We are an institute that will send one space probe to meet a near-Earth asteroid, orbit it for months and map it.
The craft will be built in our own workshop, and we need a complete design of it without propellant, ready to fill.

1. One craft a year. This is a premium product: reliability comes before price.
2. It carries a camera, an infrared spectrometer, an X-ray and a gamma-ray spectrometer, a laser rangefinder and a magnetometer. The instruments that need aiming must see the same ground together. Observing and sending may take turns.
3. Dry mass at most 520 kg.
4. Room for 200 kg of hydrazine and 110 kg of nitrogen tetroxide, with a main engine of 450 N.
5. It stands on a 937 mm clamp-band fitting: rim 945 mm across, 15 degree ramp, centring recess 940 mm across and 2 mm deep.
6. At launch it stays within 2.6 m diameter and 3.5 m above the separation plane. Equipment may hang 100 mm below that plane, but only beyond 650 mm from the axis.
7. It survives 10 g along the launch axis and 3 g across, with full tanks.
8. It supplies at least 300 W at 2.2 times Earth's distance from the Sun, also while sending to Earth. The bus is 28 V.
9. Antenna gain of at least 38 dBi at 8.4 GHz.
10. It turns at 0.2 degrees a second about any axis without spending propellant, even after one actuator has failed.
11. Three inhibits stand between a person on the ground and a firing engine.
12. We are a machine and sheet-metal shop. We have no composite lay-up or autoclave, and no turning lathe that takes the launch ring.

**Design reasoning**

**What has to look where**

Three directions compete: the Sun, Earth and the asteroid. I could put the antenna and the solar array on driven joints, but observing and sending may take turns, so I fix everything to the body and turn the craft. Dish and cells face forward along z. Camera, rangefinder and X-ray windows look sideways along -x, and the spectrometer's scan mirror sweeps through that same line.

At 2.2 AU, Earth is never more than 27 degrees from the Sun (arcsin 1/2.2). With the dish on Earth, the cells keep cos 27 = 0.89 of their power. To hold 300 W I need 300 x 2.2² / 0.89 = 1,630 W at 1 AU.

Cells on the body don't reach that. The octagonal body is 1,460 mm across flats and 1,764 high between the decks, so it shows the Sun 2.6 m². At 280 W/m² that gives 150 W at 2.2 AU. Four panels of 1,632 x 1,168 mm carry 450 W each. Two panels of the same width would be 3.26 m long, and hung from hinges 2,409 mm above the separation plane they would pass it. So there are four, folded down against the walls.

**Tanks round one thrust line**

The engine must push through the centre of mass with tanks full or empty. Standing it on the axis, inside the launch ring, is the obvious layout. But it is 550 mm long with its valves, and would run into the lower oxidiser tank's outlet, 515 above the separation plane. It would also take the floor on which the reaction wheels stand. I point it along +x instead, at z = 1,256, and arrange the tanks about that height.

One fuel tank of 273 litres would have a radius of 402. The oxidiser tanks above and below it would then reach z = 2,139, past the forward deck's underside at 2,124. Three fuel tanks of 91 litres at 120 degrees lie in the engine's plane, and two oxidiser tanks of 55 litres sit 400 above and below it. Each fuel tank has a rubber diaphragm that sweeps an estimated 74 litres, 222 in all, for 200 kg. The oxidiser fills 76 of its 110 litres.

The tanks are spun domes of titanium grade 2, 3 mm thick, welded to flat girth rings. At 16 bar the fuel shell carries 1.6 x 280 / (2 x 3) = 75 MPa. I estimate 127 MPa at the girth, against a yield of 275. The relief valves open at 20 bar, so each tank is proof-tested at 1.25 times that, which puts 198 MPa on the girth. Domes of 2 mm would save 20 kg, but the same test would put 297 MPa on their girths, past yield, and a tank could burst and kill whoever fills it.

A carbon cylinder would be the light way to carry these tanks, but we can't make one. A rolled aluminium cylinder would need curved seats for the girths. I use a six-sided core of flat sheet: three walls of 4 mm with a fuel tank through each, and three of 3 mm for the engine, the helium bottle and the valves. A girth then bolts flat. At 10 g a full fuel tank pulls 8.3 kN on 18 M5 bolts, 460 N each.

**Decks, walls and the launch ring**

The decks are 1,470 mm square, with 1 mm skins on 30 mm honeycomb. Their corners reach out to 1,039 mm, which gives the thrusters their lever. Eight sandwich walls close the body. Screws alone would slip in their clearance holes, so 6 mm dowels, reamed through at assembly, take the shear. I estimate 2.4 kN each at most: 100 MPa of bearing in a 4 mm longeron.

We can't turn the launch ring from a forging. A strip of 4 mm is rolled and welded, and a ring routed from plate is welded to its foot. Face, recess, rim and ramp are cut after welding, in one set-up, so the weld can't spoil the fit. With 798 kg at 10 g and 3 g the shell sees about 17 MPa, perhaps 50 at the edge of a vent. Sway pulls 2.1 kN on the worst of the 48 bolts in the deck; if 10 g pulls upward at the same moment, 3.7 kN.

**Opening the panels once**

Motors would be four more things to fail. Each panel turns on two spring hinges. A spring of 2.5 mm wire gives 0.46 N m per radian. Wound up by 115 degrees when open, it still pushes with 0.9 N m; folded, with 1.7. Spherical bearings let the two hinges be slightly out of line. Tapered pins drop into the hinges and lock them.

For launch, one M5 bolt draws the panel's tip onto two snubbers with 600 N. A panel of about 10 kg lifts there with some 140 N at 3 g, and 10 g along adds about 50. A separation nut with two triggers lets the bolt go.

**Turning without propellant**

I estimate 500 kg m² with full tanks, so 0.2 degrees a second needs 1.75 N m s. Three wheels would do until one fails. Four wheels, their axes leaning 45 degrees, leave three-axis control whichever one stops. With 4 N m s each, the weakest axis then keeps 2.8. The steel rim, 190 mm across and 0.86 kg, gives 0.0071 kg m², or 3.7 N m s at 5,000 rpm, and the web takes it past 4. The motor drives it directly with 0.02 N m.

Eleven hydrazine thrusters unload the wheels and steady the burns. Their pods are milled from blocks.

**Dish**

A 1.2 m dish at half efficiency gives 37.5 dBi, too little. At 1.5 m, with 1,444 mm of true paraboloid, I get 39.1. Reflector and back are spun from 0.8 mm aluminium and bonded at rim and hub. Three 25 mm tubes hold the feed and carry its leads inside. The magnetometer sits above the feed, over 900 mm clear of the forward deck and its boxes.

**Making one of each**

For a single craft I avoid moulds and dies. Flat and folded pieces are laser-cut and bent, round ones turned or spun, blocks milled, frames sawn from tube. The cover over the battery's poles is printed in nylon. I buy the engine, thrusters, valves, bearings, motors, radios, detectors, cells and honeycomb.

**Leads, lines and closing up**

Panel leads cross the hinges in slack loops and run down inside the arms. Posts 180 mm high carry a loom round each deck, above the boxes. Gas runs in 6.35 mm titanium tube, and propellant reaches the engine in 9.525 mm.

The propulsion core is built and its tank lines tested on the bench, then lowered over the wheels onto the aft deck. Four walls go up and take the forward deck. The other four sides stay open for threading leads and welding lines, and close last. For service, a wall's blanket peels off and its screws and dowels come out. A plug under the aft deck parts the battery from the craft.

**Check against the brief**

- Instruments: all aboard, and the aimed ones share the -x line as drawn. Their true lines have to be measured and shimmed together.
- Dry mass: 488 kg against 520, partly on assumed weights; not shown until the parts are weighed.
- Propellant and thrust: 200 kg of hydrazine takes 200 litres of an estimated 222, so a diaphragm's sweep has to be measured. Oxidiser and thrust are met, with 76 of 110 litres and 450 N.
- Launch fitting: met, 945 rim, 15 degree ramp, 940 recess.
- Envelope: met. The folded panels' corners lie 1,176 from the axis, so 2.35 m across of 2.6; the top is 3,107 above the plane, of 3,500. The camera hangs 83 below it, of 100, and 771 or more from the axis, beyond the 650.
- Launch loads: to be tested. I estimate a buckling factor of 1.8 for the core and 20 Hz across. The adapter's potted inserts need a pull test.
- Power: 331 W with the dish on Earth, 372 on the Sun, before ageing and cell temperature. These may take 9% at most, which has to be worked out and tested.
- Antenna: 39.1 dBi at an assumed efficiency; to be tested.
- Turning: met on the estimated inertia, 0.32 degrees a second against 0.2 with one wheel dead.
- Inhibits: met in number. Three stand in line: the switch board's firing rail, the attitude unit's group switch, and the latch valves. The third is worked by the same two boards, so I add separation switches and an arming plug that hold the first two off in hardware.
- Workshop: no piece that we make needs a composite lay-up, and the launch ring is cut on the router. Spinning the 1.5 m dish isn't shown to fit our lathes; if it doesn't, its two shells must be bought.
- Life: not shown for months in orbit; wear of the wheel bearings and battery has to be worked out.
- Price: not costed.

Some weak spots stay open. The aluminium core is heavier than carbon would be. The hinges have no damper, so up to 4.6 J goes into arms and latches when a panel stops. The force of that stop must be calculated, and a damper added if they can't bear it. The springs can't lift a panel on Earth, so it is tested with its hinge upright. There is one battery and one main engine. Whether that is reliable enough is a question for the institute, still unanswered.

design.py (build123d, millimetres) builds the pieces and their assembly, and ends with product, the parts list, where each made piece names the folder of its shop programs. Its other words: bodies: what moves as one, the first standing still; joins: how the copies of a body hold; joints: a tree, each at 0 in the pose drawn; stops: copies that meet at the end of a range; springs: their two ends; cables: drawn only; order: each copy with the way it comes from, and how far; show: about six seconds of the product at work; yearly: how many are made in a year; spec: the ratings, loads, sizes and flows of such a product; drives: what moves each axis; balances: it walks, flies, swims or balances; tolerances: datums, sizes and fits that matter, by piece. Part 1 of 5:

FILE: design.py
"""Shoemaker, the asteroid orbiter, dry and in cruise form. z runs from the launch adapter to the dish, +x along the main engine."""

import math
from collections import defaultdict

from build123d import *


# ---------------------------------------------------------------- sizes

CLEAR = {2.5: 2.9, 3: 3.4, 4: 4.5, 5: 5.5, 6: 6.6}  # clearance holes, by thread
CAP_HEAD = {2.5: (4.5, 2), 3: (5.5, 2.5), 4: (7, 3), 5: (8.5, 4), 6: (10, 5)}  # ISO 4762: head, key
SUNK_HEAD = 2.24  # ISO 10642: head over thread
LOCK_NUT = {5: (8, 4.7, 6.2)}  # ISO 7040: across flats, metal, height
BUTTON_HEAD = (9.4, 0.8, 7.2, 2.2)  # ISO 7380-2 M4: flange, its thickness, dome, height
CLINCH = {4: (5.4, 7.9), 5: (6.4, 8.7)}  # self-clinching nuts: shank, body
BOND = 0.1  # glue line
EDGE_BREAK, SKIN_BREAK = 0.3, 0.2  # on cut edges of plate and of thin sheet that a hand meets

# Decks: bonded honeycomb sandwiches
DECK, DECK_SKIN, DECK_CORE = 1470, 1, 30
DECK_T = DECK_CORE + 2 * DECK_SKIN
DECK_EDGE, DECK_EDGE_WALL = 20, 1.5  # tube that closes the edge
AFT_UNDER, FORWARD_TOP = 328, 2156
AFT_TOP, FORWARD_UNDER = AFT_UNDER + DECK_T, FORWARD_TOP - DECK_T
INSERT, FEED_THROUGH, FEED_BORE = 14, 24, 20  # potted bushes
ANGLE_LEG, ANGLE_T, ANGLE_L = 30, 4, 500  # angles between decks and walls
ANGLE_BOLTS = [(x, 18) for x in (-160, -20, 20, 160)]  # along, from the heel
HOIST_INSERT, HOIST_AT = 40, (812, 36)  # M10 for a sling's eyes, one in each corner of the forward deck

# Walls: eight sandwich panels under blankets
BODY_FLATS, BODY_H = 1460, FORWARD_UNDER - AFT_TOP
BLANKET_T, BLANKET_ROOM = 0.5, 2  # fifteen layers of aluminised film and net, drawn and cut as one sheet
WALL_SKIN, WALL_CORE = 0.5, 12
WALL_T = WALL_CORE + 2 * WALL_SKIN
WALL_IN = BODY_FLATS / 2 - BLANKET_T - WALL_T
WALL_GAP, WALL_HOLE, WALL_SEAT, WALL_SCREW_L = 1, 6.2, (12, 3), 16  # to each deck; the screws float 1.1 in their holes and counterbores
WALL_W, WALL_H, BLANKET_W = 592, BODY_H - 2 * WALL_GAP, 604
WALL_MID = (AFT_TOP + FORWARD_UNDER) / 2
STILE, RAIL = 20, 25  # edge bars
STILE_X, STILE_SCREWS = (WALL_W - STILE) / 2, [400 * k for k in range(-2, 3)]
RAIL_SCREWS, RAIL_SCREW_UP = range(-225, 226, 90), 15  # from the deck
WALL_PIN, STILE_PINS, RAIL_PINS = (6, 20), (-600, 600), (-180, 180)  # dowels, reamed through at assembly, take all shear and lift: 2.4 kN each at most, at 3 g across
WALL_SCREWS, WALL_PINS = (
    [(s * STILE_X, y) for s in (-1, 1) for y in in_stile] + [(x, s * (BODY_H / 2 - RAIL_SCREW_UP)) for s in (-1, 1) for x in in_rail]
    for in_stile, in_rail in ((STILE_SCREWS, RAIL_SCREWS), (STILE_PINS, RAIL_PINS))
)
QUILT_T = 5  # the engine's wall wears a quilt that bears the heat shield's 550 C; the film on the next walls faces away
FACET = 45
LONGERON_LEG, LONGERON_T = 35, 4

ADAPTER_R, ADAPTER_WALL, ADAPTER_H = 456, 4, 245
ADAPTER_FLANGE, ADAPTER_FLANGE_T = (422, 464), 6
ADAPTER_BOLT_R, ADAPTER_BOLTS = 434, 48
ADAPTER_VENT, ADAPTER_VENT_DOWN, ADAPTER_VENTS = 50, 70, (100, 160, 200, 260)
CLAMP_RING, CLAMP_RING_T = (439, 472.5), 12  # the 945 rim of the 937 (37 inch) clamp-band fitting
CLAMP_RAMP, CLAMP_RAMP_W, CLAMP_PILOT = 15, 12, (470, 2)  # its 15 degree ramp, and the 940 recess whose lip centres it and takes the shear
CLAMP_NECK, WELD_SPARE = 13, 3  # a neck keeps the weld off the ramp, and a heel is left of the stock that the weld may warp
PARTING_R, PARTING_SIDES = 446, (60, 150, 240, 330)  # a separation switch for each switch board and each attitude board
ADAPTER_SHELL_H = ADAPTER_H - ADAPTER_FLANGE_T - CLAMP_RING_T - CLAMP_NECK

# At 10 g along z and 3 g across with full tanks its walls have a buckling factor of 1.8, and it rings at 20 Hz across
ENGINE_Z = 1256  # the dry craft's centre of mass and the propellant's both lie on the engine's line
CORE_WIDE, CORE_NARROW, WIDE_T, CORE_T = 400, 500, 4, 3  # inner faces from the axis, and their sheets
CORE_WALL_W, CORE_FLANGE = 680, 33
TANK_SIDES, NARROW_SIDES = (60, 180, 300), (0, 120, 240)
OXIDISER_OFFSET, GIRTH_T = 400, 3  # from the engine's plane
BULKHEAD_TOPS = [ENGINE_Z + s * OXIDISER_OFFSET - GIRTH_T / 2 for s in (-1, 1)]
CORE_H = BULKHEAD_TOPS[1] - AFT_TOP
CORE_FOOT, CORE_FOOT_T, CORE_FOOT_HOLES = 35, 5, 20  # an extruded angle under each of the six walls
CORE_FEET = {"Wide foot": (600, 11, 55, 2), "Narrow foot": (320, 5, 65, 1)}  # length, bolts in the deck, their pitch, bolts to a screw in the wall
CORE_SEAM_Y, CORE_SEAM_Z = 326, (60, 180, 300, 410, 560, 690, 796, 896, 996, 1100, 1200)
BULKHEAD_W, BULKHEAD_T, BULKHEAD_CORE = 670, 2, 29  # a folded pan under honeycomb and a skin, as thick as a deck
BULKHEAD_SCREWS, BULKHEAD_SCREW_DOWN = range(-275, 276, 110), 22
FUEL_R, OXIDISER_R, TANK_WALL = 279, 236, 3  # 91 and 55 litres; at 16 bar 75 MPa in the shell and 127 at the girth, which sees 198 in the proof test at 25 bar
GIRTH_W, GIRTH_BOLT_OUT, GIRTH_BOLTS, TANK_PLAY = 28, 19, {FUEL_R: 18, OXIDISER_R: 12}, 6
DIAPHRAGM_T, DIAPHRAGM_KNEE, BEAD = 2, 40, 4
HOOP_BORE, HOOP_W, HOOP_T, SKIRT_T, SKIRT_H = 257, 18, 6, 2, 20  # a skirt holds the hoop off the dome, and clear of the heat of the girth weld
HOOP_LIP, BEAD_GROOVE, HOOP_EDGE = (2.5, 1.6), (6, 3), 1  # width and depth: with the clamp down on the hoop, web and bead are squeezed 20 and 25 %
CLAMP_T, CLAMP_SCREW_R, CLAMP_SCREWS, CLAMP_SCREW_L = 3, 270, 24, 8  # the screws stand outside bead and skirt, so that no hole leads to the gas
HEATER_T, HEATER_ZONE, FOIL_HEATER, THERMOSTAT = 0.4, (26, 44), (100, 36), (14, 10)  # zone: degrees from a tank's pole
PORT_SPIGOT, PORT_LIP, PORT_D, PORT_H, PORT_OUT = 26, 1.6, 34, 18, 9
LINE_D, LINE_WALL, LINE_BEND, LINE_SOCKET, GAS_BORE = 6.35, 1.6, 20, 5, 4.5  # 1/4 inch titanium tube for gas, filling and thrusters, thick enough to weld into a port
FEED_LINE_D, FEED_BEND, FEED_LINE_BORE = 9.525, 30, 7  # 3/8 inch from the tanks to the engine: at 450 N it loses 0.3 bar of fuel and 0.2 of oxidiser
PICKUP_UP, PICKUP_GAP, DRAIN_D, DRAIN_OFF = 25, 12, 3.2, 9.8  # the drain lies beside the pickup, at the tank's lowest point
LINE_BLOCK_R, LINE_BLOCK_H, GAS_LINE_OVER = 335, 40, 90
HELIUM_D, HELIUM_L, HELIUM_BOSS, HELIUM_OUT, HELIUM_Z = 210, 740, 25, 112, 1190
HELIUM_BRACKET, HELIUM_SCREWS = (80, 60, 4), [(-25, 40), (25, 40)]  # width, leg, sheet
CRADLE_W, CRADLE_OUT, CRADLE_DROP = 100, 150, 240
VALVE_SCREWS, VALVE_BASE, VALVE_AXIS, VALVE_L = [(-26, 0), (26, 0)], 5, 22, 80
VALVE_CAPS = {"Transducer": (20, 40), "Helium valve": (34, 50), "Regulator": (38, 70), "Check valve": (22, 6), "Relief valve": (40, 50), "Latch valve": (34, 40)}
VALVE_LANE, VALVE_ROW, GAS_ROW, LIQUID_ROW, THRUSTER_ROW = 84, 120, 1180, 930, 740
BRANCHES = {"oxidiser": -1.5 * VALVE_LANE, "fuel": 1.5 * VALVE_LANE}
GAS_VALVES = {"oxidiser": ("Check valve", "Latch valve", "Transducer", "Relief valve"), "fuel": ("Check valve", "Transducer", "Relief valve")}  # the latch valve shuts oxidiser off from the helium between burns
VALVES = {  # along and up the valve wall; helium runs down the middle and up each branch
    **{f"helium {k}": (piece, 0, GAS_ROW + (3 - k) * VALVE_ROW) for k, piece in enumerate(("Transducer", "Helium valve", "Regulator", "Regulator"))},
    **{f"{branch} gas {k}": (piece, x, GAS_ROW + k * VALVE_ROW) for branch, x in BRANCHES.items() for k, piece in enumerate(GAS_VALVES[branch])},
    **{duty: ("Latch valve", (k - 1.5) * VALVE_LANE, LIQUID_ROW) for k, duty in enumerate(("upper oxidiser", "fuel 0", "fuel 1", "fuel 2"))},
    "lower oxidiser": ("Latch valve", BRANCHES["oxidiser"], THRUSTER_ROW),
    "thrusters": ("Latch valve", VALVE_LANE / 2, THRUSTER_ROW),
}
LINE_WAY, LINE_WAY_Z, LOOM_WAY, FLOOR_WAY, VALVE_HEATER_AT = 20, 1030, 40, (-70, 630), (-VALVE_LANE / 2, THRUSTER_ROW)  # holes for lines and leads
LOWER_FEED_WAY, LOWER_GAS_WAY, DRAIN_WAYS_Z = (BRANCHES["oxidiser"], 645), (BRANCHES["oxidiser"] / 2, 1125), (520, 1000)  # those of the oxidiser tanks
RING_R, RING_Z, RING_PITCH, FEED_PAST = 645, 740, 12, (670, 170)  # lines from the engine's side to the valve wall, where the engine's two pass outside the others
FILL_X, FILL_NIPPLE_L = 585, 64  # outside the adapter, and 32 proud of the deck
FILL_VALVES = {"Oxidiser vent": ([-205], 11.1), "Oxidiser valve": ([-95, -150], 15.9), "Helium fill valve": ([105], 9.5), "Fuel valve": ([175], 14.3), "Fuel vent": ([245], 12.7)}  # each copy's y, and a thread of its own
RELIEF_WAYS = {"oxidiser": (660, -200), "fuel": (660, 200)}

# Main engine and its heat shield
ENGINE_SEAT, ENGINE_BOLT_R, ENGINE_FLANGE_T = 380, 44, 8
ENGINE_VALVES, ENGINE_HEATER = (56, 100), (60, 30)  # its valves' body; length and place of the heater round it, 10 W against the 4.5 that leak out
ENGINE_LINE = [(33, 8), (33, 105), (18, 135), (70, 230), (120, 350), (145, 450)]  # chamber and nozzle; its mouth stands 50 inside the heat shield's
MOUNT_T, MOUNT_BASE, MOUNT_MOUTH, MOUNT_RIM, MOUNT_HOLE, MOUNT_BOLT_R = 1.5, 68, 125, 170, 66, 158
STAND_OFF = (12, 3)  # ceramic washers under the mount, ground to aim the engine
MOUNT_H = CORE_NARROW + CORE_T + STAND_OFF[1] + MOUNT_T - ENGINE_SEAT
LINER_T, LINER_RIM, WRAP_T = 10, 1, 5  # insulation in the mount, and round the heat shield as far as the quilt's face
SHIELD_T, SHIELD_HOLE = 0.8, 294
SHIELD_SEAT = MOUNT_H + LINER_RIM + SHIELD_T
SHIELD_LINE = [(SHIELD_HOLE / 2, 0), (172, 0, 4), (201, 211, 400), (209.5, 370, 4), (187, 370)]
SHIELD_WAY, MOUNT_WAY = 418, 262
PIGTAILS = {"oxidiser": -60, "fuel": -20, "lead": 40}  # where the engine's lines and lead come out of the core

# Thrusters and their pods: length, width, height, and the thrusters' faces with their heights
POD_WALL, POD_SEAT, POD_CORNER, POD_ACCESS, POD_WAY, POD_WAY_UP = 3, 6, 10.5, 10, 24, 20
POD_STIFF_WALL, POD_RELIEF = 8, (18, 30)  # roof and side of the wide aft twin pod; beside the seat its roof stays thin, clear of the upper thruster's screws
PODS = {
    "Forward pod": ((100, 100, 160), [("z", 0)], [(-27, -27), (27, 27)]),
    "Aft pod": ((100, 100, 102), [("z", 0)], [(-27, -27), (27, 27)]),
    "Forward twin pod": ((96, 90, 240), [("x", 79), ("x", 173)], [(-8, -27), (8, 27)]),
    "Aft twin pod": ((110, 214, 154), [("y", 66), ("y", 126)], [(-35, -80), (32, 20)]),
    "Roll pod": ((90, 90, 104), [("x", 66)], [(-30, -27), (22, 27)]),
}
THRUSTER_VALVE, THRUSTER_VALVE_L, THRUSTER_FLANGE, THRUSTER_FLANGE_T, THRUSTER_BOLT_R = 30, 55, 50, 4, 20
BELL_BASE, BELL_MOUTH, BELL_L, BELL_WALL = 59, 88, 94, 3
THRUSTER_CANT = 15  # the two nozzles of a twin pod lean left and right: 10 N m about z
POD_SENSORS = {"Medium-gain antenna": 22, "Sun sensor": -24}  # across the forward twin pod's roof, where the sky is open

DISH_D, DISH_RIM, DISH_RIM_Z, DISH_T = 1500, 23, 2540, 0.8
DISH_H = DISH_RIM_Z - FORWARD_TOP
DISH_BACK_LINE = [(8, 0), (290, 0, 600), (585, 124, 500), (751, DISH_H - 3 * DISH_T, 2.5), (731, DISH_H - 3 * DISH_T)]
FEED_D, FEED_Z, FEED_H, FEED_NOSE, WAVEGUIDE = 118, 3005, 58, 22, 26
FOCAL = 664  # one paraboloid from the middle to the rim, with its focus in the horn's mouth
REFLECTOR_Z = FEED_Z - FOCAL
REFLECTOR_HOLE, REFLECTOR_ZONES = 8, (180, 340, 490, 640, DISH_D / 2 - DISH_RIM - 5)  # for the mandrel's pin, and where its arcs end
STRUT_SIDES, STRUT_ANGLE, STRUT_APEX, STRUT_D, STRUT_WALL = (15, 135, 255), 46, 3059, 25, 1
STRUT_SLOPE = math.tan(math.radians(STRUT_ANGLE))
STRUT_FOOT_R = 2 * FOCAL * (math.sqrt(STRUT_SLOPE**2 + (STRUT_APEX - REFLECTOR_Z) / FOCAL) - STRUT_SLOPE)
STRUT_SLANT = 90 - STRUT_ANGLE - math.degrees(math.atan(STRUT_FOOT_R / (2 * FOCAL)))  # of a foot's sole
HUB_HOLE, HUB_BASE, HUB_MOUTH, HUB_RIM, HUB_T, HUB_BOLT_R, DISH_WAY_R = 120, 98, 150, 175, 1.5, 82, 140
HUB_KEY_WAY = 6  # a key reaches the hub's screws through the reflector
STRUT_FOOT_D, STRUT_FOOT_T, STRUT_FOOT_GAP, STRUT_WAY, STRUT_SOCKET = 34, 10, 0.2, 10, 14
FEED_SPIGOT, CAP_D, CAP_WALL, CAP_TOP, RADOME_H = 8, 62, 3, 3190, 30
LAUNCHER, LAUNCHER_SEAT, FEED_LEAD, FEED_LEAD_R = (32, 34), 3, 7, 21.5  # the leads pass outside the waveguide
MAGNETOMETER = (34, 45)

# Solar panels
PANEL_L, PANEL_W, PANEL_BORDER = 1632, 1168, 55
PANEL_ROOT, PANEL_TOP, PANEL_SIDES = 930, 2543, (45, 135, 225, 315)
PANEL_CORE, PANEL_SKIN, CELL_T, CELL_BED, CELL_ROOM = 24, 0.3, 1, 0.5, 2  # both skins lap the whole frame
PANEL_T = PANEL_CORE + 2 * PANEL_SKIN
PANEL_EDGE, PANEL_TUBE_WALL, ROOT_RAIL_WALL, CORE_SPLICE = 20, 1, 2, 1.5  # foaming adhesive fills the splice round the core
FIELD_L, FIELD_W = PANEL_L - 2 * (PANEL_BORDER + CELL_ROOM), PANEL_W - 2 * (PANEL_BORDER + CELL_ROOM)
TERMINAL, TERMINAL_OUT, PANEL_WAY = (40, 30, 10), 130, 8

# Arms and hinges; fork and clip are drawn about the hinge's axis
ARM_SPAN, ARM_ANGLE, ARM_DEEP, ARM_W, ARM_WALL, ARM_START = 710, 50, 80, 75, 2, 660
ARM_WAY, ARM_WAY_DOWN = 12, 110
FOOT_IN, FOOT_LIP, FOOT_W, FOOT_T, FOOT_DROP, FOOT_BEVEL = 175, 17, 160, 22, DECK_T, 4
FOOT_BOLTS, FOOT_SEAT = [(x, y) for x in (-155, -35) for y in (-60, 60)], 16
FOOT_POCKET, FOOT_WAY, FOOT_WAY_X = (150, 92, 16), 24, -108
HINGE_R, HINGE_Z, HINGE_W = 965, 2492, 80
HINGE_RANGE = 99.2  # folded, a panel's tip lies on the wall's snubbers
HINGE_PIN, KNUCKLE, CHEEK, JAW_UNDER = 10, 14, 10, 15
FORK_BASE, FORK_FLOOR = -27, -21
FORK_LINE = [(-121, FORK_BASE), (9, FORK_BASE), (KNUCKLE, -2), (KNUCKLE, KNUCKLE, KNUCKLE), (-40, KNUCKLE), (-44, JAW_UNDER), (-86, JAW_UNDER)]  # the folded clip clears its nose
FORK_BAY, FORK_SLOT, FORK_CORNER = -36, -80, 5.5  # ends of the spring's bay and the lug's slot
LUG_Y, LUG_TAIL, LUG_FILLET = (-29, -15), -62, 10
BALL_RING, BALL_D, BALL_SEAT = (22, 10.5), 19, 21.98  # spherical plain bearing 10 x 22 x 14 of ISO 12240-1, series K, pressed into the lug
LUG_PLAY, SHIM = 1.6, (16, 1.5)  # shims take up the play in one of a panel's hinges; the other floats
CLIP_X, CLIP_TOP, CLIP_SCREWS, CLIP_SEAT = (-80, 25), 61, [(-22, 0), (7, 0)], 5.5
COIL_R, COIL_WIRE, COIL_PITCH, COIL_TURNS, COIL_Y = 12, 2.5, 2.8, 11, -6  # 1.7 N m folded, 0.9 open: over four times what the latch resists with
COIL_LEGS, COIL_LEAN, COIL_PRELOAD, ARBOR_D = (26, 20), 5, 115, 18.5
LATCH_X, LATCH_Z, LATCH_D, LATCH_BITE, LATCH_TRAVEL = -50, 3, 8, 5, 7
LATCH_TAPER = 4  # degrees a side: the nose finds a hole 0.5 off, and locks itself
LATCH_RAMP, LATCH_RAMP_END = (6.9, 12), -30  # a lead-in of 30 degrees, hard anodised and wiped with vacuum grease
LATCH_BUSH = (10, 20)  # PTFE-lined; it guides the pin over three times the nose's overhang
LATCH_STEP = LUG_Y[1] + LUG_PLAY + LATCH_BUSH[1]
LATCH_BORE, LATCH_COLLAR, LATCH_TAIL, LATCH_PLUG = 10.2, 3, 5.5, (12, 10)
LATCH_SPRING = {"wire": 0.5, "outer": 7, "active_coils": 14, "free_length": 37}  # 2.7 to 3.8 N
LATCH_SPRING_L = HINGE_W / 2 - LATCH_PLUG[1] - LATCH_STEP - LATCH_COLLAR
SWITCH_SPOT, SWITCH_D, SWITCH_L = (-52, -12), 8, 30  # through the fork's cheek, where it looks at the side of the open lug
SWITCH_GAP, SWITCH_HOLE, THIN_NUT = 1, 8.5, (13, 4)  # ISO 4035 M8 x 1: across flats, height

# Hold-downs: one M5 bolt draws a folded panel's tip onto two snubbers with 600 N, against 140 N at 3 g across. A separation nut in the wall lets it go.
HOLD_LEAN = HINGE_RANGE - 90
SNUBBER, RELEASE_BLOCK = 20, (40, 60, 10)  # wedges on the wall's two faces
CATCHER_D, CATCHER_FLANGE, HOLD_BOLT, HOLD_BOLT_OUT = 10, (19, 1.5), 5, 16
RELEASE_NOSE, RELEASE_BODY, RELEASE_FLANGE, RELEASE_BORE = (20, 25), (28, 44), (30, 56, 4), (7, 14)
RELEASE_SCREWS, RELEASE_SEAT, RELEASE_WAY = [(0, -22), (0, 22)], 20.5, 24

# Reaction wheels, 4 N m s at 5000 rpm; heights from the base's underside
WHEEL_D, WHEEL_BOLT_R, WHEEL_BASE, WHEEL_PILOT, WHEEL_BORE = 220, 105, 4, 11, 200
WHEEL_DECK, WHEEL_PORT_Z, WHEEL_BOARD_D, WHEEL_BOARD_BOLT_R = 40, 25, 184, 87
WHEEL_ROOF, WHEEL_COVER_BORE, WHEEL_COVER_FLANGE, WHEEL_WAY_R = 48, 196, 5, 34
BEARING_D, BEARING_OD, BEARING_W = 10, 22, 6  # 6900
JOURNAL, BEARING_SEAT = 10.01, 22.02  # m5, and a seat with room for retaining compound
LOWER_BEARING, UPPER_BEARING, STATOR_Z, WHEEL_TOP, WHEEL_BOSS = 47, 98, 66, 114, 48
STATOR_D, STATOR_BORE, STATOR_STACK, STATOR_COILS, ROTOR_BORE, ROTOR_L = 40, 25.5, 8, 3.6, 17, 12
HUB_Z, FLYWHEEL_HUB, FLYWHEEL_PILOT, FLYWHEEL_BOLT_R = 86, 5, 16, 16
FLYWHEEL_D, FLYWHEEL_RIM, FLYWHEEL_Z, FLYWHEEL_WEB = 190, 9, (51, 72), 2.5
CAP_BOLT_R, WAVE_H, WHEEL_CAP_T, CORD, CORD_GROOVE = 18, 1.2, 7, 2, (2.7, 1.55)
CAP_REBATE = (13.6, 1.6)  # radius, depth
WHEEL_TILT, WHEEL_SLOPE, WHEEL_BRACKET, WHEEL_BRACKET_R = 45, 166, (230, 34, 3), 152  # bracket: width, feet, sheet
WHEEL_FOOT_BOLTS = [(x, y) for x in (-20, WHEEL_SLOPE + 20) for y in (-102, 102)]
WHEEL_SIDES, WHEEL_LEADS_Z = (15, 105, 195, 285), 585  # on the aft deck inside the core, where they balance the panels

# Electronics
CASE, CASE_PLATE, CASE_WALL, CASE_ROOF, CASE_CORNER = (220, 170, 55), 3, 3, 5, 8.5
CASE_POST, CASE_LEDGE, CASE_LEDGE_UP = 16, (34, 24), 12
CASE_BOLTS = [(x, y) for x in (-102, 102) for y in (-77, 77)]
CASE_PORTS = (-55, 0, 55)
BOARD, BOARD_T, BOARD_SCREWS = (184, 156), 1.6, [(x, y) for x in (-85, 85) for y in (-71, 71)]
GAP_PAD, GAP_PAD_AT = (116, 44), (-22, 38)  # leads the power board's heat to the case's plate
SOCKET_D, SOCKET_TAIL, SOCKET_H, PLUG_H, COAX_H = 20, 12, 18, 45, 10  # circular connectors, M20 x 1.5
UNIT_FOOT, UNIT_EAR = 4, 14
UNITS = {  # length, width, height, multiway sockets, coaxial sockets
    "Transponder": (200, 160, 90, 1, 2),
    "Power amplifier": (150, 100, 45, 1, 2),
    "Diplexer": (130, 50, 35, 0, 3),
    "Antenna switch": (210, 100, 45, 1, 6),
    "Recorder": (190, 160, 60, 1, 0),
    "Flight computer": (170, 170, 80, 1, 0),
    "Inertial unit": (220, 200, 110, 1, 0),
}
CELL, CELL_ROW, CELL_ROWS_X, CELL_POSTS = (76, 23, 95), 11, (-39, 39), (-22, 22)  # 9 A h
BATTERY_PLATE, BATTERY_RODS, BATTERY_ROD_L = (192, 100, 34, 4), [(x, z) for x in (-86, 86) for z in (30, 80)], 280
BATTERY_BOLTS = [(-60, 22), (60, 22)]
BATTERY_COVER, BATTERY_COVER_Z, BATTERY_COVER_SCREWS = (160, 2.5), (86, 122), [(-50, 93), (50, 93)]  # width and wall, skirt and top
FUSE_BLOCK, FUSE_SCREWS, FUSE_OUTLETS = (150, 28, 18), (-39, 39), (-60, -20, 20, 60)  # on the cover, right over the poles
POST_D, POST_H, POST_STUD, POST_TIE = 16, 180, 24, (4, 10)
SENSORS = {  # length, width, height
    "Sun sensor": (56, 40, 16),
    "Side Sun sensor": (56, 40, 20),
    "Solar monitor": (56, 40, 14),
    "Medium-gain antenna": (70, 44, 8),
    "Aft antenna": (60, 40, 16),
    "Umbilical socket": (70, 44, 24),
    "Arming plug": (56, 40, 24),
    "Battery plug": (56, 40, 24),
}
SENSOR_EAR, SUN_WINDOW, MAST, MAST_HEAD = 7, (20, 6), (16, 236), (30, 20)  # the mast ends just short of the separation plane

# Instruments under the aft deck: length, width, height
HOUSING_T, LID_OVER, LID_LIP = 2, 8, 16
GAMMA_WALL, GAMMA_LIP = 174, 24  # walls that clear the brake's ram
GAMMA_BOX, STAR_BOX, XRAY_BOX, SUPPLY_BOX = (222, 226, 194), (228, 232, 142), (170, 172, 168), (170, 178, 144)
DETECTOR_EAR, DETECTOR_FOOT, DETECTOR_BACK, COVER_SCREWS = 16, 6, 10, [(-25, 0), (25, 0)]
XRAY_WINDOW, XRAY_WINDOWS, XRAY_WINDOW_UP = 40, (-44, 0, 44), 70  # they look along -x, with the other instruments
STAR_WINDOW, STAR_WINDOW_AT, STAR_SHADE = 64, (-10, 48), 60  # it looks along -z, away from both Sun and asteroid
RANGER_BODY, RANGER_AXIS, BAFFLE_D, BAFFLE_L, BAFFLE_FLANGE, BAFFLE_BOLT_R = (150, 124, 150), 76, 96, 145, 120, 55

# Camera; its round pieces lie along their own z, which looks at the scene
CAMERA_X, CAMERA_Y, CAMERA_Z, CAMERA_D = -857, 42, 90, 180
CAMERA_BRACKET, CAMERA_BRACKET_T, CAMERA_BRACKET_Y = (126, 236, 196), 3, 17
CAMERA_BRACKET_BOLTS = [(x, y) for x in (-40, 25) for y in (-80, 80)]
CAMERA_LID, CAMERA_DEEP, CAMERA_BACK, CAMERA_BORE, CAMERA_BOLT_R = 6, 40, 3, 162, 85.5
CAMERA_HUNG, CAMERA_SHUT = (-40, 0, 40), (110, 180, 250)  # the lid's screws
NECK_D, NECK_L, HOOD_D, HOOD_L, LENS_D, LENS_L = 70, 38, 152, 42, 56, 60
CAMERA_COVER_L, CAMERA_COVER_END, CAMERA_WAY = 47, 54, 14
CAMERA_LAP, CAMERA_LEDGE_R, CAMERA_COVER_SCREWS = 7, 72, (60, 200, 300)
FILTER_OFFSET, FILTER_WHEEL_D, FILTER_WHEEL_T, FILTER_D, FILTERS = 32, 90, 4, 20, 8
FILTER_HUB, CCD, INDEX_R = (16, 12), (30, 30), 19
FILTER_SEAT, INDEX_SPOT = CAMERA_BACK + 2, (-FILTER_OFFSET, INDEX_R)
CAMERA_BOX = (96, 124, 200)
STEPPER, STEPPER_L, STEPPER_PITCH, STEPPER_PILOT, STEPPER_SHAFT = 28, 32, 23, 22, (5, 20)  # NEMA 11 face

# Infrared spectrometer; y runs outward, z away from the deck
NIS_BOX, NIS_T, NIS_LUG = (240, 180, 210), 3, 28
NIS_HOOD, NIS_HOOD_X, NIS_HOOD_Z = (136, 144, 94), 49, 172
NIS_AXIS, NIS_LENS, NIS_WINDOW = (45, 172), 30, (114, 92, 40)  # window: from this height round to this x, and its depth
NIS_BOLTS, NIS_WAY = [(x, y) for x in (-95, 95) for y in (-68, 60)], (70, 40)
NIS_COVER_SCREWS, NIS_COVER_SCREW_UP, NIS_COVER_BACK = (-60, 60), 18, 4
NIS_POSTS, NIS_POST_D = [(104, 115), (104, 229)], 9
NIS_WALL_WAY = (92, 135)
SPECTROGRAPH, SPECTROGRAPH_X, SPECTROGRAPH_Y = (150, 70, 196), 10, -35  # its slit lies in the lens's focus
MIRROR_D, MIRROR_L, MIRROR_HUB, MIRROR_GAP, MIRROR_FLAT = 36, 38, (16, 10), 3, (45, 32, 3)
MIRROR_RANGE = (-110, 30)  # from the camera's line: 110 away from the Sun, 30 toward it
MOTOR_STAND, MOTOR_STAND_X, MOTOR_STAND_SCREWS = (40, 57, 2), 30, [(46, -12), (46, 12)]  # width, height, sheet
TARGET, TARGET_OUT = 36, 140  # a wedge at the sunward end of the scan, lit when the craft leans it to the Sun
MIRROR_INDEX_Z = 16  # the mirror's edge passes the index switch at -70 degrees
SOLENOID, SOLENOID_BACK, SOLENOID_SCREWS, SOLENOID_PAD = (30, 16, 14), 56, [(0, -12), (0, 12)], 2
BLADE, BLADE_SCREW, BLADE_TRAVEL, SLIT = (28, 12, 0.5), 29, 8, (0.5, 4)
WIDE_SLIT, SNOUT = 1.1, (8, 7)  # 0.76 degrees
TANG, TANG_TOP = 5.5, 8  # square, so that a blade can't turn

# Where things stand on the decks: x, y and turn
FORWARD_PODS = [("Forward twin pod", 912, 0, 0), ("Forward pod", 0, 935, 90), ("Forward pod", -935, 0, 180), ("Forward pod", 0, -935, 270)]
AFT_PODS = [  # with the bells that its thrusters have, and the deck's hole for its lines
    ("Aft twin pod", 693, 0, 90, 1, (660, -150)),
    ("Aft pod", 0, 940, 45, 1, (0, 665)),
    ("Aft pod", 0, -940, 225, 1, (0, -665)),
    ("Roll pod", -480, -365, 250, 1, (-540, -285)),
    ("Roll pod", 215, 735, 45, 0, (110, 660)),
]
GAMMA_AT, STAR_AT, SUPPLY_AT, XRAY_AT = (212, -630, -45), (317, 519, 45), (536, -331, -25), (-135, 634, 0)
RANGER_AT, NIS_AT, CAMERA_BOX_X = (-410, 400, 180), (-200, -600, 0), -684
RANGER_WAY, CAMERA_DECK_WAY, FLOOR_DECK_WAY_R = (-305, 505), (-672, -65), 380
SIDE_SENSORS, SIDE_SENSOR_R, SIDE_WAY = {45: -20, 135: -60, 225: -220, 315: -20}, 705, (672, -40)  # along each edge of the aft deck
AFT_FITTINGS = {"Umbilical socket": (800, 150, 0, (660, 150)), "Arming plug": (-810, -150, 180, (-672, -150)), "Battery plug": (-780, 185, 180, (-672, 185))}  # with the deck's hole for the lead
AFT_ANTENNA_AT, MONITOR_SIDE = (340, 0, 90), 90
CORNER_SENSOR, CORNER_WAY_R, ARM_DECK_WAY, DISH_BARE_R = (850, 110), 665, (604, 347), 210
BAY_R, BAY_SIDE, RADIO_AT = 530, 100, {"amplifier": (-250, 110), "diplexer": (0, 230), "switch": (-20, 0)}
BATTERY_AT, INERTIAL_AT = (-560, 135, 0), (-560, -150, 90)
COMPUTER_SIDE, PROCESSOR_SIDE, ATTITUDE_Z = 205, 120, (690, 870)
LOOM_R, LOOM_UP, LOOM_LANE, LOOM_STEP = {"aft": 572, "forward": 360}, POST_H + 5, 7, 22.5
LOOM_POSTS = {"aft": (0, 114, 135, 213, 270, 337.5), "forward": (22.5, 67.5, 112.5, 157.5, 198, 247.5, 292.5, 337.5)}
TRUNK_R, TRUNK_SIDE, LEAD_UP = 660, 24, 12

# ---------------------------------------------------------------- helpers

BASE = (Align.CENTER, Align.CENTER, Align.MIN)
HUNG = (Align.CENTER, Align.CENTER, Align.MAX)


def polar(radius, angle):
    return radius * math.cos(math.radians(angle)), radius * math.sin(math.radians(angle))


def circle_of(radius, count, start=0):
    return [polar(radius, start + 360 * k / count) for k in range(count)]


def corners_of(length, width):
    return [(x, y) for x in (-length / 2, length / 2) for y in (-width / 2, width / 2)]


def path(corners, close=False):
    """A line through the corners; a third number rounds that corner."""
    radii = [c[2] if len(c) > 2 else 0 for c in (corners if close else corners[1:-1])]
    with BuildLine() as line:
        FilletPolyline(*[c[:2] for c in corners], radius=radii, close=close)
    return Wire(line.edges())


def outline(corners):
    with BuildSketch() as sketch:
        add(Face(path(corners, close=True)))
    return sketch.sketch


def section(corners):
    """Half the section of a turned piece, from (radius, height) corners; a third number chamfers that corner."""
    points = []
    for k, corner in enumerate(corners):
        here = Vector(corner[:2])
        near = [Vector(corners[j % len(corners)][:2]) for j in (k - 1, k + 1)]
        points += [here + (n - here).normalized() * corner[2] for n in near] if len(corner) > 2 else [here]
    return Plane.XZ * outline([(p.X, p.Y) for p in points])


def band(line, thickness):
    """The section of sheet that lies to the right of a line, upright in XZ."""
    with BuildSketch(Plane.XZ) as sketch:
        with BuildLine():
            add(line)
            offset(amount=thickness, side=Side.RIGHT)
        make_face()
    return sketch.sketch


def bent(corners, thickness):
    """The section of a bent strip, with inner radii of one thickness."""
    rounded = [corners[0]]
    for a, b, c in zip(corners, corners[1:], corners[2:]):
        left = (b[0] - a[0]) * (c[1] - b[1]) > (b[1] - a[1]) * (c[0] - b[0])
        rounded.append((*b, thickness if left else 2 * thickness))
    return band(path([*rounded, corners[-1]]), thickness)


def circles(spots, d, plane=Plane.XY):
    with BuildSketch(plane) as sketch:
        with Locations(*spots):
            Circle(d / 2)
    return sketch.sketch


def drill(spots, d, plane, depth):
    """Holes from a plane down into the piece that is being built."""
    extrude(circles(spots, d, plane), amount=depth, dir=-plane.z_dir, mode=Mode.SUBTRACT)


def rims_of(piece, radius):
    return piece.edges().filter_by(GeomType.CIRCLE).filter_by(lambda edge: math.isclose(edge.radius, radius))


def level(z):
    return Plane.XY.offset(z)


def underside(z):
    """A plane that looks down, with x kept and y reversed."""
    return Plane((0, 0, z), x_dir=(1, 0, 0), z_dir=(0, 0, -1))


def side(angle, reach, z=0):
    """An upright plane that looks outward at an angle; its y is the height."""
    return Plane((*polar(reach, angle), z), x_dir=(*polar(1, angle + 90), 0), z_dir=(*polar(1, angle), 0))


def ring(outer, inner, height):
    with BuildPart() as piece:
        with BuildSketch():
            Circle(outer / 2)
            Circle(inner / 2, mode=Mode.SUBTRACT)
        extrude(amount=height)
    return piece.part


def plate(length, width, thickness, *holes, rotation=0):
    """A flat rectangle with holes, each kind given as (spots, diameter)."""
    with BuildPart() as piece:
        with BuildSketch():
            Rectangle(length, width, rotation=rotation)
            for spots, d in holes:
                with Locations(*spots):
                    Circle(d / 2, mode=Mode.SUBTRACT)
        extrude(amount=thickness)
    return piece.part


def mitred(length, width, height, wall, mitres=(-45, 45)):
    """Rectangular tube along x, with its ends cut through the axis at -length / 2 and length / 2."""
    lean = [width / 2 * math.tan(math.radians(m)) for m in mitres]
    with BuildPart() as tube:
        extrude(outline([(-length / 2 - lean[0], -width / 2), (length / 2 - lean[1], -width / 2), (length / 2 + lean[1], width / 2), (-length / 2 + lean[0], width / 2)]), amount=height / 2, both=True)
        Box(2 * length, width - 2 * wall, height - 2 * wall, mode=Mode.SUBTRACT)
    return tube.part


def pan(length, width, heights, t):
    """Sheet folded up from a floor on z = 0; heights of the walls at +x, +y, -x and -y, or 0 for none."""
    half = (length / 2, width / 2) * 2
    flat = [reach - 2 * t * bool(h) for reach, h in zip(half, heights)]
    wing = [reach - (t + 0.2) * bool(h) for reach, h in zip(half, heights)]
    with BuildSketch(Plane.XZ) as knee:
        Circle(2 * t)
        Circle(t, mode=Mode.SUBTRACT)
        Rectangle(2 * t, 2 * t, align=(Align.MIN, Align.MAX), mode=Mode.INTERSECT)
    with BuildPart() as piece:
        extrude(outline([(-flat[2], -flat[3]), (flat[0], -flat[3]), (flat[0], flat[1]), (-flat[2], flat[1])]), amount=t, dir=(0, 0, 1))
        for k, h in enumerate(heights):
            if h:
                left, right = (k + 1) % 4, (k - 1) % 4
                extrude(Rot(0, 0, 90 * k) * Pos(flat[k], -flat[right], 2 * t) * knee.sketch, amount=flat[left] + flat[right], dir=(*polar(1, 90 * k + 90), 0))
                extrude(side(90 * k, half[k] - t) * outline([(-wing[right], 2 * t), (wing[left], 2 * t), (wing[left], h), (-wing[right], h)]), amount=t, dir=(*polar(1, 90 * k), 0))
    return piece.part


def solid_of_turn(corners):
    with BuildPart() as piece:
        revolve(section(corners), Axis.Z)
    return piece.part


# ---------------------------------------------------------------- standard parts


def make_cap_screw(d, length):
    head, key = CAP_HEAD[d]
    with BuildPart() as screw:
        revolve(section([(0, -length), (d / 2, -length, 0.12 * d), (d / 2, 0), (head / 2, 0), (head / 2, d, 0.08 * d), (0, d)]), Axis.Z)
        with BuildSketch(level(d)):
            RegularPolygon(key / 2, 6, major_radius=False)
        extrude(amount=-0.55 * d, mode=Mode.SUBTRACT)
    return screw.part


def make_sunk_screw(d, length):
    head = SUNK_HEAD * d
    with BuildPart() as screw:
        revolve(section([(0, -length), (d / 2, -length, 0.1 * d), (d / 2, (d - head) / 2), (head / 2, 0), (0, 0)]), Axis.Z)
        with BuildSketch():
            RegularPolygon(0.31 * d, 6, major_radius=False)
        extrude(amount=-0.44 * d, mode=Mode.SUBTRACT)
    return screw.part


def make_wall_screw():
    flange, thick, dome_d, height = BUTTON_HEAD
    with BuildPart() as screw:
        revolve(Plane.XZ * outline([(0, -WALL_SCREW_L), (1.6, -WALL_SCREW_L), (2, 0.4 - WALL_SCREW_L), (2, 0), (flange / 2, 0), (flange / 2, thick), (dome_d / 2, thick), (dome_d / 2 - 1, height, 1.5), (0, height)]), Axis.Z)
        with BuildSketch(level(height)):
            RegularPolygon(1.25, 6, major_radius=False)
        extrude(amount=-1.6, mode=Mode.SUBTRACT)
    return screw.part


def make_wall_dowel():
    d, length = WALL_PIN
    return solid_of_turn([(0, -length), (d / 2, -length, 0.8), (d / 2, 0, 0.3), (2, 0), (2, -8), (0, -8)])


def make_set_screw(d, length):
    with BuildPart() as screw:
        revolve(section([(0, -length), (d / 2, -length, min(0.12 * d, 0.6)), (d / 2, 0), (0, 0)]), Axis.Z)
        with BuildSketch():
            RegularPolygon(d / 4, 6, major_radius=False)
        extrude(amount=-0.39 * length, mode=Mode.SUBTRACT)
    return screw.part


def make_lock_nut(d):
    flats, metal, height = LOCK_NUT[d]
    with BuildPart() as nut:
        with BuildSketch():
            RegularPolygon(flats / 2, 6, major_radius=False)
        extrude(amount=metal)
        Cylinder(0.47 * flats, height, align=BASE)
        drill([(0, 0)], d, level(height), height)
    return nut.part


def make_clinch_nut(d):
    shank, body = CLINCH[d]
    return solid_of_turn([(d / 2, -0.9), (shank / 2, -0.9), (shank / 2, 0), (body / 2, 0), (body / 2, 2), (d / 2, 2)])


def make_switch_nut():
    flats, height = THIN_NUT
    with BuildPart() as nut:
        with BuildSketch():
            RegularPolygon(flats / 2, 6, major_radius=False)
            Circle(SWITCH_D / 2, mode=Mode.SUBTRACT)
        extrude(amount=height)
    return nut.part


def threaded_rod(length):
    with BuildPart() as rod:
        Cylinder(2.5, length, align=HUNG)
    return rod.part


def make_tie_rod():
    return threaded_rod(BATTERY_ROD_L)


def make_post_stud():
    return threaded_rod(POST_STUD)


def make_evacuation_plug():
    return make_cap_screw(5, WHEEL_CAP_T - 1)


def make_e_clip():  # DIN 6799 8
    with BuildPart() as clip:
        with BuildSketch():
            Circle(8)
            Circle(4, mode=Mode.SUBTRACT)
            Rectangle(10, 6.8, align=(Align.MIN, Align.CENTER), mode=Mode.SUBTRACT)
        extrude(amount=1)
    return clip.part


def make_deck_insert():
    return ring(INSERT - BOND, 5, DECK_T)


def make_hoist_insert():
    return ring(HOIST_INSERT - BOND, 10, DECK_T)


def make_feed_through():
    return ring(FEED_THROUGH - BOND, FEED_BORE, DECK_T)


def make_socket():
    with BuildPart() as socket:
        with Locations((0, 0, -SOCKET_TAIL)):
            Cylinder(SOCKET_D / 2, SOCKET_TAIL + SOCKET_H, align=BASE)
        with BuildSketch():
            RegularPolygon(SOCKET_D / 2 + 2, 6, major_radius=False)
        extrude(amount=3)
        drill([(0, 0)], SOCKET_D - 4, level(SOCKET_H), 10)
    return socket.part


def make_plug():
    return solid_of_turn([(SOCKET_D / 2, 6), (13.5, 6), (13.5, 24, 2), (9, 24), (9, 36), (6, PLUG_H), (0, PLUG_H), (0, SOCKET_H), (SOCKET_D / 2, SOCKET_H)])


def make_harness_post():
    """The hole across it takes the loom's tie, and a bar to tighten it."""
    tie, down = POST_TIE
    with BuildPart() as post:
        revolve(section([(0, 0), (POST_D / 2, 0, 0.5), (POST_D / 2, POST_H, 1), (0, POST_H)]), Axis.Z)
        drill([(0, 0)], 5, underside(0), POST_STUD / 2 + 4)
        drill([(0, POST_H - down)], tie, side(0, POST_D / 2), POST_D)
    return post.part


def make_grommet():
    return solid_of_turn([(4, -ARM_WALL - 1.5), (8, -ARM_WALL - 1.5), (8, -ARM_WALL), (ARM_WAY / 2, -ARM_WALL), (ARM_WAY / 2, 0), (8, 0), (8, 1.5), (4, 1.5)])


# ---------------------------------------------------------------- decks and walls


HOISTS = circle_of(math.hypot(*HOIST_AT), 4, math.degrees(math.atan2(*HOIST_AT[::-1])))


def deck_layer(deck, size, thickness):
    hoists = [(HOISTS, HOIST_INSERT)] if deck == "forward" else []
    return plate(size, size, thickness, (INSERTS[deck], INSERT), (WAYS[deck], FEED_THROUGH), *hoists, rotation=45)


def make_aft_deck_skin():
    return deck_layer("aft", DECK, DECK_SKIN)


def make_forward_deck_skin():
    return deck_layer("forward", DECK, DECK_SKIN)


def make_aft_deck_core():
    return deck_layer("aft", DECK - 2 * DECK_EDGE - 2 * BOND, DECK_CORE)


def make_forward_deck_core():
    return deck_layer("forward", DECK - 2 * DECK_EDGE - 2 * BOND, DECK_CORE)


def make_deck_edge():
    return mitred(DECK - DECK_EDGE, DECK_EDGE, DECK_CORE, DECK_EDGE_WALL)


def angle_bar(leg, t, length):
    """Along x, with its heel on the axis and its legs along y and z."""
    with BuildPart() as angle:
        extrude(Plane.YZ * outline([(0, 0), (leg, 0), (leg, t), (t, t), (t, leg), (0, leg)]), amount=length / 2, both=True)
    return angle.part


def make_deck_angle():
    with BuildPart() as angle:
        add(angle_bar(ANGLE_LEG, ANGLE_T, ANGLE_L))
        drill(ANGLE_BOLTS, CLEAR[5], level(ANGLE_T), ANGLE_T)
        for row, d in ((RAIL_SCREWS, 4), (RAIL_PINS, WALL_PIN[0])):
            drill([(x, RAIL_SCREW_UP) for x in row], d, Plane.XZ, ANGLE_T)
    return angle.part


def deck_blanket(deck, bare_r, inside=False):
    """Over a deck's outer face, outside or inside a circle, and cut away round all that stands there."""
    with BuildPart() as blanket:
        with BuildSketch():
            Rectangle(DECK, DECK, rotation=45)
            Circle(bare_r, mode=Mode.INTERSECT if inside else Mode.SUBTRACT)
            for x, y, turn, length, width in FOOTPRINTS[deck]:
                with Locations((x, y)):
                    Rectangle(length + 2 * BLANKET_ROOM, width + 2 * BLANKET_ROOM, rotation=turn, mode=Mode.SUBTRACT)
            with Locations(*WAYS[deck], *(HOISTS if deck == "forward" else [])):
                Circle(FEED_THROUGH / 2, mode=Mode.SUBTRACT)
        extrude(amount=BLANKET_T)
    return blanket.part


def make_forward_blanket():
    return deck_blanket("forward", DISH_BARE_R)


def make_aft_blanket():
    return deck_blanket("aft", ADAPTER_FLANGE[1] + BLANKET_ROOM)


def make_adapter_blanket():
    return deck_blanket("aft", ADAPTER_FLANGE[0] - BLANKET_ROOM, inside=True)


def make_corner_blanket():
    """For a deck's inner face, from a wall out to the corner."""
    reach = DECK / math.sqrt(2) - BODY_FLATS / 2
    with BuildPart() as blanket:
        extrude(outline([(0, -reach), (reach, 0), (0, reach)]), amount=BLANKET_T, dir=(0, 0, 1))
    return blanket.part


HOLD_SEAT = Pos(HINGE_R, 0, HINGE_Z) * Rot(0, HINGE_RANGE, 0) * Pos(PANEL_ROOT + PANEL_L - PANEL_EDGE / 2 - HINGE_R, 0, PANEL_TOP - PANEL_T - HINGE_Z)  # on the back of a folded panel, at its bolt
SNUBBERS = [(s * STILE_X, HOLD_SEAT.position.Z - WALL_MID) for s in (-1, 1)]
SNUBBER_T = HOLD_SEAT.position.X - WALL_IN - WALL_T
ENGINE_WAY = ([(0, ENGINE_Z - WALL_MID)], SHIELD_WAY)
HOLD_WAY = ([(0, SNUBBERS[0][1] + (SNUBBER_T + WALL_T / 2) * math.tan(math.radians(HOLD_LEAN)))], RELEASE_WAY)
WALL_CORE_SIZE = (WALL_W - 2 * STILE - 2 * BOND, WALL_H - 2 * RAIL - 2 * BOND, WALL_CORE)


def wall_sheet(screw_hole, way):
    return plate(WALL_W, WALL_H, WALL_SKIN, (WALL_SCREWS, screw_hole), (WALL_PINS, CLEAR[WALL_PIN[0]]), way)


def make_wall_skin():
    return wall_sheet(WALL_SEAT[0], HOLD_WAY)


def make_wall_liner():
    return wall_sheet(WALL_HOLE, HOLD_WAY)


def make_wall_core():
    return plate(*WALL_CORE_SIZE, HOLD_WAY)


def make_blanket():
    return plate(BLANKET_W, WALL_H, BLANKET_T)

def make_panel_wall_blanket():
    with BuildPart() as blanket:
        add(plate(BLANKET_W, WALL_H, BLANKET_T, HOLD_WAY))
        with Locations(*SNUBBERS):
            Box(SNUBBER + 1, SNUBBER + 1, BLANKET_T, align=BASE, mode=Mode.SUBTRACT)
    return blanket.part


def make_engine_wall_skin():
    return wall_sheet(WALL_SEAT[0], ENGINE_WAY)


def make_engine_wall_liner():
    return wall_sheet(WALL_HOLE, ENGINE_WAY)


def make_engine_wall_core():
    return plate(*WALL_CORE_SIZE, ENGINE_WAY)


def make_engine_blanket():
    return plate(BLANKET_W, WALL_H, QUILT_T, ENGINE_WAY)


def edge_bar(length, width, screws, pins, aside=0):
    with BuildPart() as bar:
        Box(length, width, WALL_CORE, align=BASE)
        with Locations(level(WALL_CORE)), Locations(*[(x, aside) for x in screws]):
            CounterBoreHole(WALL_HOLE / 2, WALL_SEAT[0] / 2, WALL_SEAT[1] - WALL_SKIN)
        drill([(x, aside) for x in pins], WALL_PIN[0], level(WALL_CORE), WALL_CORE)
    return bar.part


def make_wall_stile():
    return edge_bar(WALL_H, STILE, STILE_SCREWS, STILE_PINS)


def make_wall_rail():
    return edge_bar(WALL_W - 2 * STILE, RAIL, RAIL_SCREWS, RAIL_PINS, RAIL / 2 + WALL_GAP - RAIL_SCREW_UP)


def wedge(length, width, thickness):
    """On z = 0; its top rises along x as a folded panel leans."""
    rise = length / 2 * math.tan(math.radians(HOLD_LEAN))
    with BuildPart() as block:
        extrude(Plane.XZ * outline([(-length / 2, 0), (length / 2, 0), (length / 2, thickness + rise), (-length / 2, thickness - rise)]), amount=width / 2, both=True)
    return block.part


def make_snubber():
    return wedge(SNUBBER, SNUBBER, SNUBBER_T)


def make_release_block():
    """The nut's flange bears on z = 0, and presses the slanted face on the wall."""
    with BuildPart() as block:
        add(wedge(*RELEASE_BLOCK))
        for spots, d in (([(0, 0)], RELEASE_SEAT), (RELEASE_SCREWS, 4)):
            drill(spots, d, underside(0), 2 * RELEASE_BLOCK[2])
    return block.part


def make_release_nut():
    (nose, nose_l), (body, body_l), (bore, deep) = RELEASE_NOSE, RELEASE_BODY, RELEASE_BORE
    with BuildPart() as nut:
        revolve(section([(0, -body_l), (body / 2, -body_l, 1), (body / 2, 0), (nose / 2, 0), (nose / 2, nose_l, 0.5), (bore / 2, nose_l, 1), (bore / 2, nose_l - deep), (0, nose_l - deep)]), Axis.Z)
        Box(*RELEASE_FLANGE, align=HUNG)
        drill(RELEASE_SCREWS, CLEAR[4], level(0), RELEASE_FLANGE[2])
    return nut.part


def make_longeron():
    """Along y, with its corner at the origin and its legs falling to -z."""
    tip = polar(LONGERON_LEG, -FACET / 2)
    from_corner = WALL_IN * math.tan(math.radians(FACET / 2)) - STILE_X
    with BuildPart() as longeron:
        extrude(bent([(-tip[0], tip[1]), (0, 0), tip], LONGERON_T), amount=BODY_H / 2, both=True)
        for s in (-1, 1):
            for row, d in ((STILE_SCREWS, 4), (STILE_PINS, WALL_PIN[0])):
                drill([(s * from_corner, y) for y in row], d, Plane(Rot(0, s * FACET / 2, 0)), LONGERON_T)
    return longeron.part


ADAPTER_SPOTS = circle_of(ADAPTER_BOLT_R, ADAPTER_BOLTS, 180 / ADAPTER_BOLTS)


def make_adapter_flange():
    with BuildPart() as flange:
        add(ring(2 * ADAPTER_FLANGE[1], 2 * ADAPTER_FLANGE[0], ADAPTER_FLANGE_T))
        chamfer(flange.edges().filter_by(GeomType.CIRCLE), EDGE_BREAK)
        drill(ADAPTER_SPOTS, CLEAR[5], level(ADAPTER_FLANGE_T), ADAPTER_FLANGE_T)
    return flange.part


def make_adapter_shell():
    with BuildPart() as shell:
        add(ring(2 * ADAPTER_R, 2 * (ADAPTER_R - ADAPTER_WALL), ADAPTER_SHELL_H))
        for angle in ADAPTER_VENTS:
            drill([(0, ADAPTER_SHELL_H - ADAPTER_VENT_DOWN)], ADAPTER_VENT, side(angle, ADAPTER_R), 2 * ADAPTER_WALL)
    return shell.part


PARTING_SWITCHES = [polar(PARTING_R, angle) for angle in PARTING_SIDES]


def make_clamp_ring():
    (inner, outer), (pilot, deep) = CLAMP_RING, CLAMP_PILOT
    drop, back = CLAMP_RAMP_W * math.tan(math.radians(CLAMP_RAMP)), CLAMP_RING_T
    heel = [(ADAPTER_R + WELD_SPARE, back), (ADAPTER_R + WELD_SPARE, back + WELD_SPARE, EDGE_BREAK), (ADAPTER_R, back + WELD_SPARE)]
    neck = [(ADAPTER_R, back + CLAMP_NECK), (ADAPTER_R - ADAPTER_WALL, back + CLAMP_NECK), (ADAPTER_R - ADAPTER_WALL, back)]
    rim = [(pilot, 0, EDGE_BREAK), (outer, 0, EDGE_BREAK), (outer, back - drop, EDGE_BREAK)]
    with BuildPart() as clamp:
        revolve(section([(inner, deep, EDGE_BREAK), (pilot, deep), *rim, (outer - CLAMP_RAMP_W, back), *heel, *neck, (inner, back, EDGE_BREAK)]), Axis.Z)
        drill(PARTING_SWITCHES, SWITCH_D, level(CLAMP_RING_T), CLAMP_RING_T)
    return clamp.part


# ---------------------------------------------------------------- propulsion


def port_seat(radius):
    """How far the edge of the hole at a dome's pole lies from the dome's girth."""
    return round((radius + TANK_WALL) * math.sqrt(1 - (PORT_SPIGOT / 2 / radius) ** 2), 2)


CORE_OUT = CORE_WIDE + WIDE_T
NARROW_HALF = (2 * CORE_OUT - CORE_NARROW) / math.sqrt(3)
FUEL_POLE = CORE_OUT + GIRTH_T + port_seat(FUEL_R)
OXIDISER_POLE = GIRTH_T / 2 + port_seat(OXIDISER_R)  # from a tank's middle
DRAIN_WAYS = list(zip(FILL_VALVES["Oxidiser valve"][0], DRAIN_WAYS_Z))  # of the lower and the upper tank, each over its valve
HELIUM_SEATS = [HELIUM_Z + s * HELIUM_L / 2 for s in (-1, 1)]
CRADLE_SCREWS = HELIUM_SCREWS + [(x, -CRADLE_DROP - up) for x, up in HELIUM_SCREWS]
SEAM_NUTS = [(s * CORE_SEAM_Y, z) for s in (-1, 1) for z in CORE_SEAM_Z]
PAN_DOWN = DECK_SKIN + BULKHEAD_CORE
BULKHEAD_NUTS = [(x, -BULKHEAD_SCREW_DOWN) for x in BULKHEAD_SCREWS]
BULKHEAD_BOLTS = [(x, z - PAN_DOWN + up) for z in BULKHEAD_TOPS for x, up in BULKHEAD_NUTS]
WALL_NUTS = {  # along and up each narrow wall
    "Helium wall": [(x, z + up) for z, screws in zip(HELIUM_SEATS, (CRADLE_SCREWS, HELIUM_SCREWS)) for x, up in screws],
    "Valve wall": [(aside + x, z + y) for _, aside, z in VALVES.values() for x, y in VALVE_SCREWS],
    "Engine bulkhead": [(x, ENGINE_Z + y) for x, y in circle_of(MOUNT_BOLT_R, 8)] + [(x, z + y) for z in ATTITUDE_Z for x, y in CASE_BOLTS],
}


def girth_bolts(radius):
    return circle_of(radius + GIRTH_BOLT_OUT, GIRTH_BOLTS[radius])


def foot_holes(name):
    """The bolts in a foot's sole, and the screws in its upright leg, which stand between them."""
    _, count, pitch, every = CORE_FEET[name]
    bolts = [(k - (count - 1) / 2) * pitch for k in range(count)]
    screws = [s * (x + pitch / 2) for x in bolts[count // 2 : -1 : every] for s in (-1, 1)]
    return [[(x, CORE_FOOT_HOLES) for x in row] for row in (bolts, screws)]


def core_foot(name):
    bolts, screws = foot_holes(name)
    with BuildPart() as foot:
        add(angle_bar(CORE_FOOT, CORE_FOOT_T, CORE_FEET[name][0]))
        drill(bolts, CLEAR[5], level(CORE_FOOT_T), CORE_FOOT_T)
        drill(screws, CLEAR[5], Plane.XZ, CORE_FOOT_T)
    return foot.part


def make_wide_foot():
    return core_foot("Wide foot")


def make_narrow_foot():
    return core_foot("Narrow foot")


def make_tank_wall():
    """A wide side of the core, facing +x, on the deck at z = 0."""
    face, middle = side(0, CORE_OUT), ENGINE_Z - AFT_TOP
    with BuildPart() as wall:
        with Locations((CORE_WIDE, 0, 0)):
            Box(WIDE_T, CORE_WALL_W, CORE_H, align=(Align.MIN, Align.CENTER, Align.MIN))
        drill([(0, middle)], 2 * (FUEL_R + TANK_PLAY), face, WIDE_T)
        drill([(x, middle + y) for x, y in girth_bolts(FUEL_R)] + [(x, z - AFT_TOP) for x, z in BULKHEAD_BOLTS], CLEAR[5], face, WIDE_T)
        drill(SEAM_NUTS + foot_holes("Wide foot")[1], CLINCH[5][0], face, WIDE_T)
    return wall.part


def narrow_wall(name, *ways):
    """A narrow side of the core, facing +x, with a flange on each of the wide sides; ways as (spots, diameter)."""
    tip = (CORE_NARROW + polar(CORE_FLANGE, 150)[0], NARROW_HALF + polar(CORE_FLANGE, 150)[1])
    with BuildPart() as wall:
        line = bent([(tip[0], -tip[1]), (CORE_NARROW, -NARROW_HALF), (CORE_NARROW, NARROW_HALF), tip], CORE_T)
        extrude(Rot(-90, 0, 0) * line, amount=CORE_H, dir=(0, 0, 1))
        for s in (-1, 1):
            drill([(-s * CORE_SEAM_Y, z) for z in CORE_SEAM_Z], CLEAR[5], side(s * 60, CORE_OUT + CORE_T), CORE_T)
        drill(foot_holes("Narrow foot")[1], CLINCH[5][0], side(0, CORE_NARROW + CORE_T), CORE_T)
        for spots, d in ((WALL_NUTS[name], CLINCH[5][0]), *ways):
            drill(spots, d, side(0, CORE_NARROW + CORE_T, -AFT_TOP), CORE_T)
    return wall.part


def make_engine_bulkhead():
    return narrow_wall("Engine bulkhead", ([(0, ENGINE_Z)], MOUNT_WAY), ([(x, LINE_WAY_Z) for x in PIGTAILS.values()] + DRAIN_WAYS, LINE_WAY))


def make_helium_wall():
    return narrow_wall("Helium wall")


def make_valve_wall():
    lines = [(x, LINE_WAY_Z) for _, x, z in VALVES.values() if z == LIQUID_ROW] + [LOWER_FEED_WAY, LOWER_GAS_WAY]
    return narrow_wall("Valve wall", (lines, LINE_WAY), ([FLOOR_WAY], LOOM_WAY))


LINE_BLOCKS = [Rot(0, 0, angle) * Pos(LINE_BLOCK_R, 0) * Rot(0, 0, 90) for angle in TANK_SIDES]
BULKHEAD_INSERTS = girth_bolts(OXIDISER_R) + [tuple((at * Pos(*place)).position)[:2] for at in LINE_BLOCKS for place in VALVE_SCREWS]


def bulkhead_layer(thickness):
    corners = [(Rot(0, 0, angle) * Pos(CORE_WIDE - 2 * BULKHEAD_T, s * BULKHEAD_W / 2)).position for angle in TANK_SIDES for s in (-1, 1)]
    with BuildPart() as layer:
        extrude(outline([(corner.X, corner.Y) for corner in corners]), amount=thickness, dir=(0, 0, -1))
        drill([(0, 0)], 2 * (OXIDISER_R + TANK_PLAY), level(0), thickness)
        drill(BULKHEAD_INSERTS, INSERT, level(0), thickness)
    return layer.part
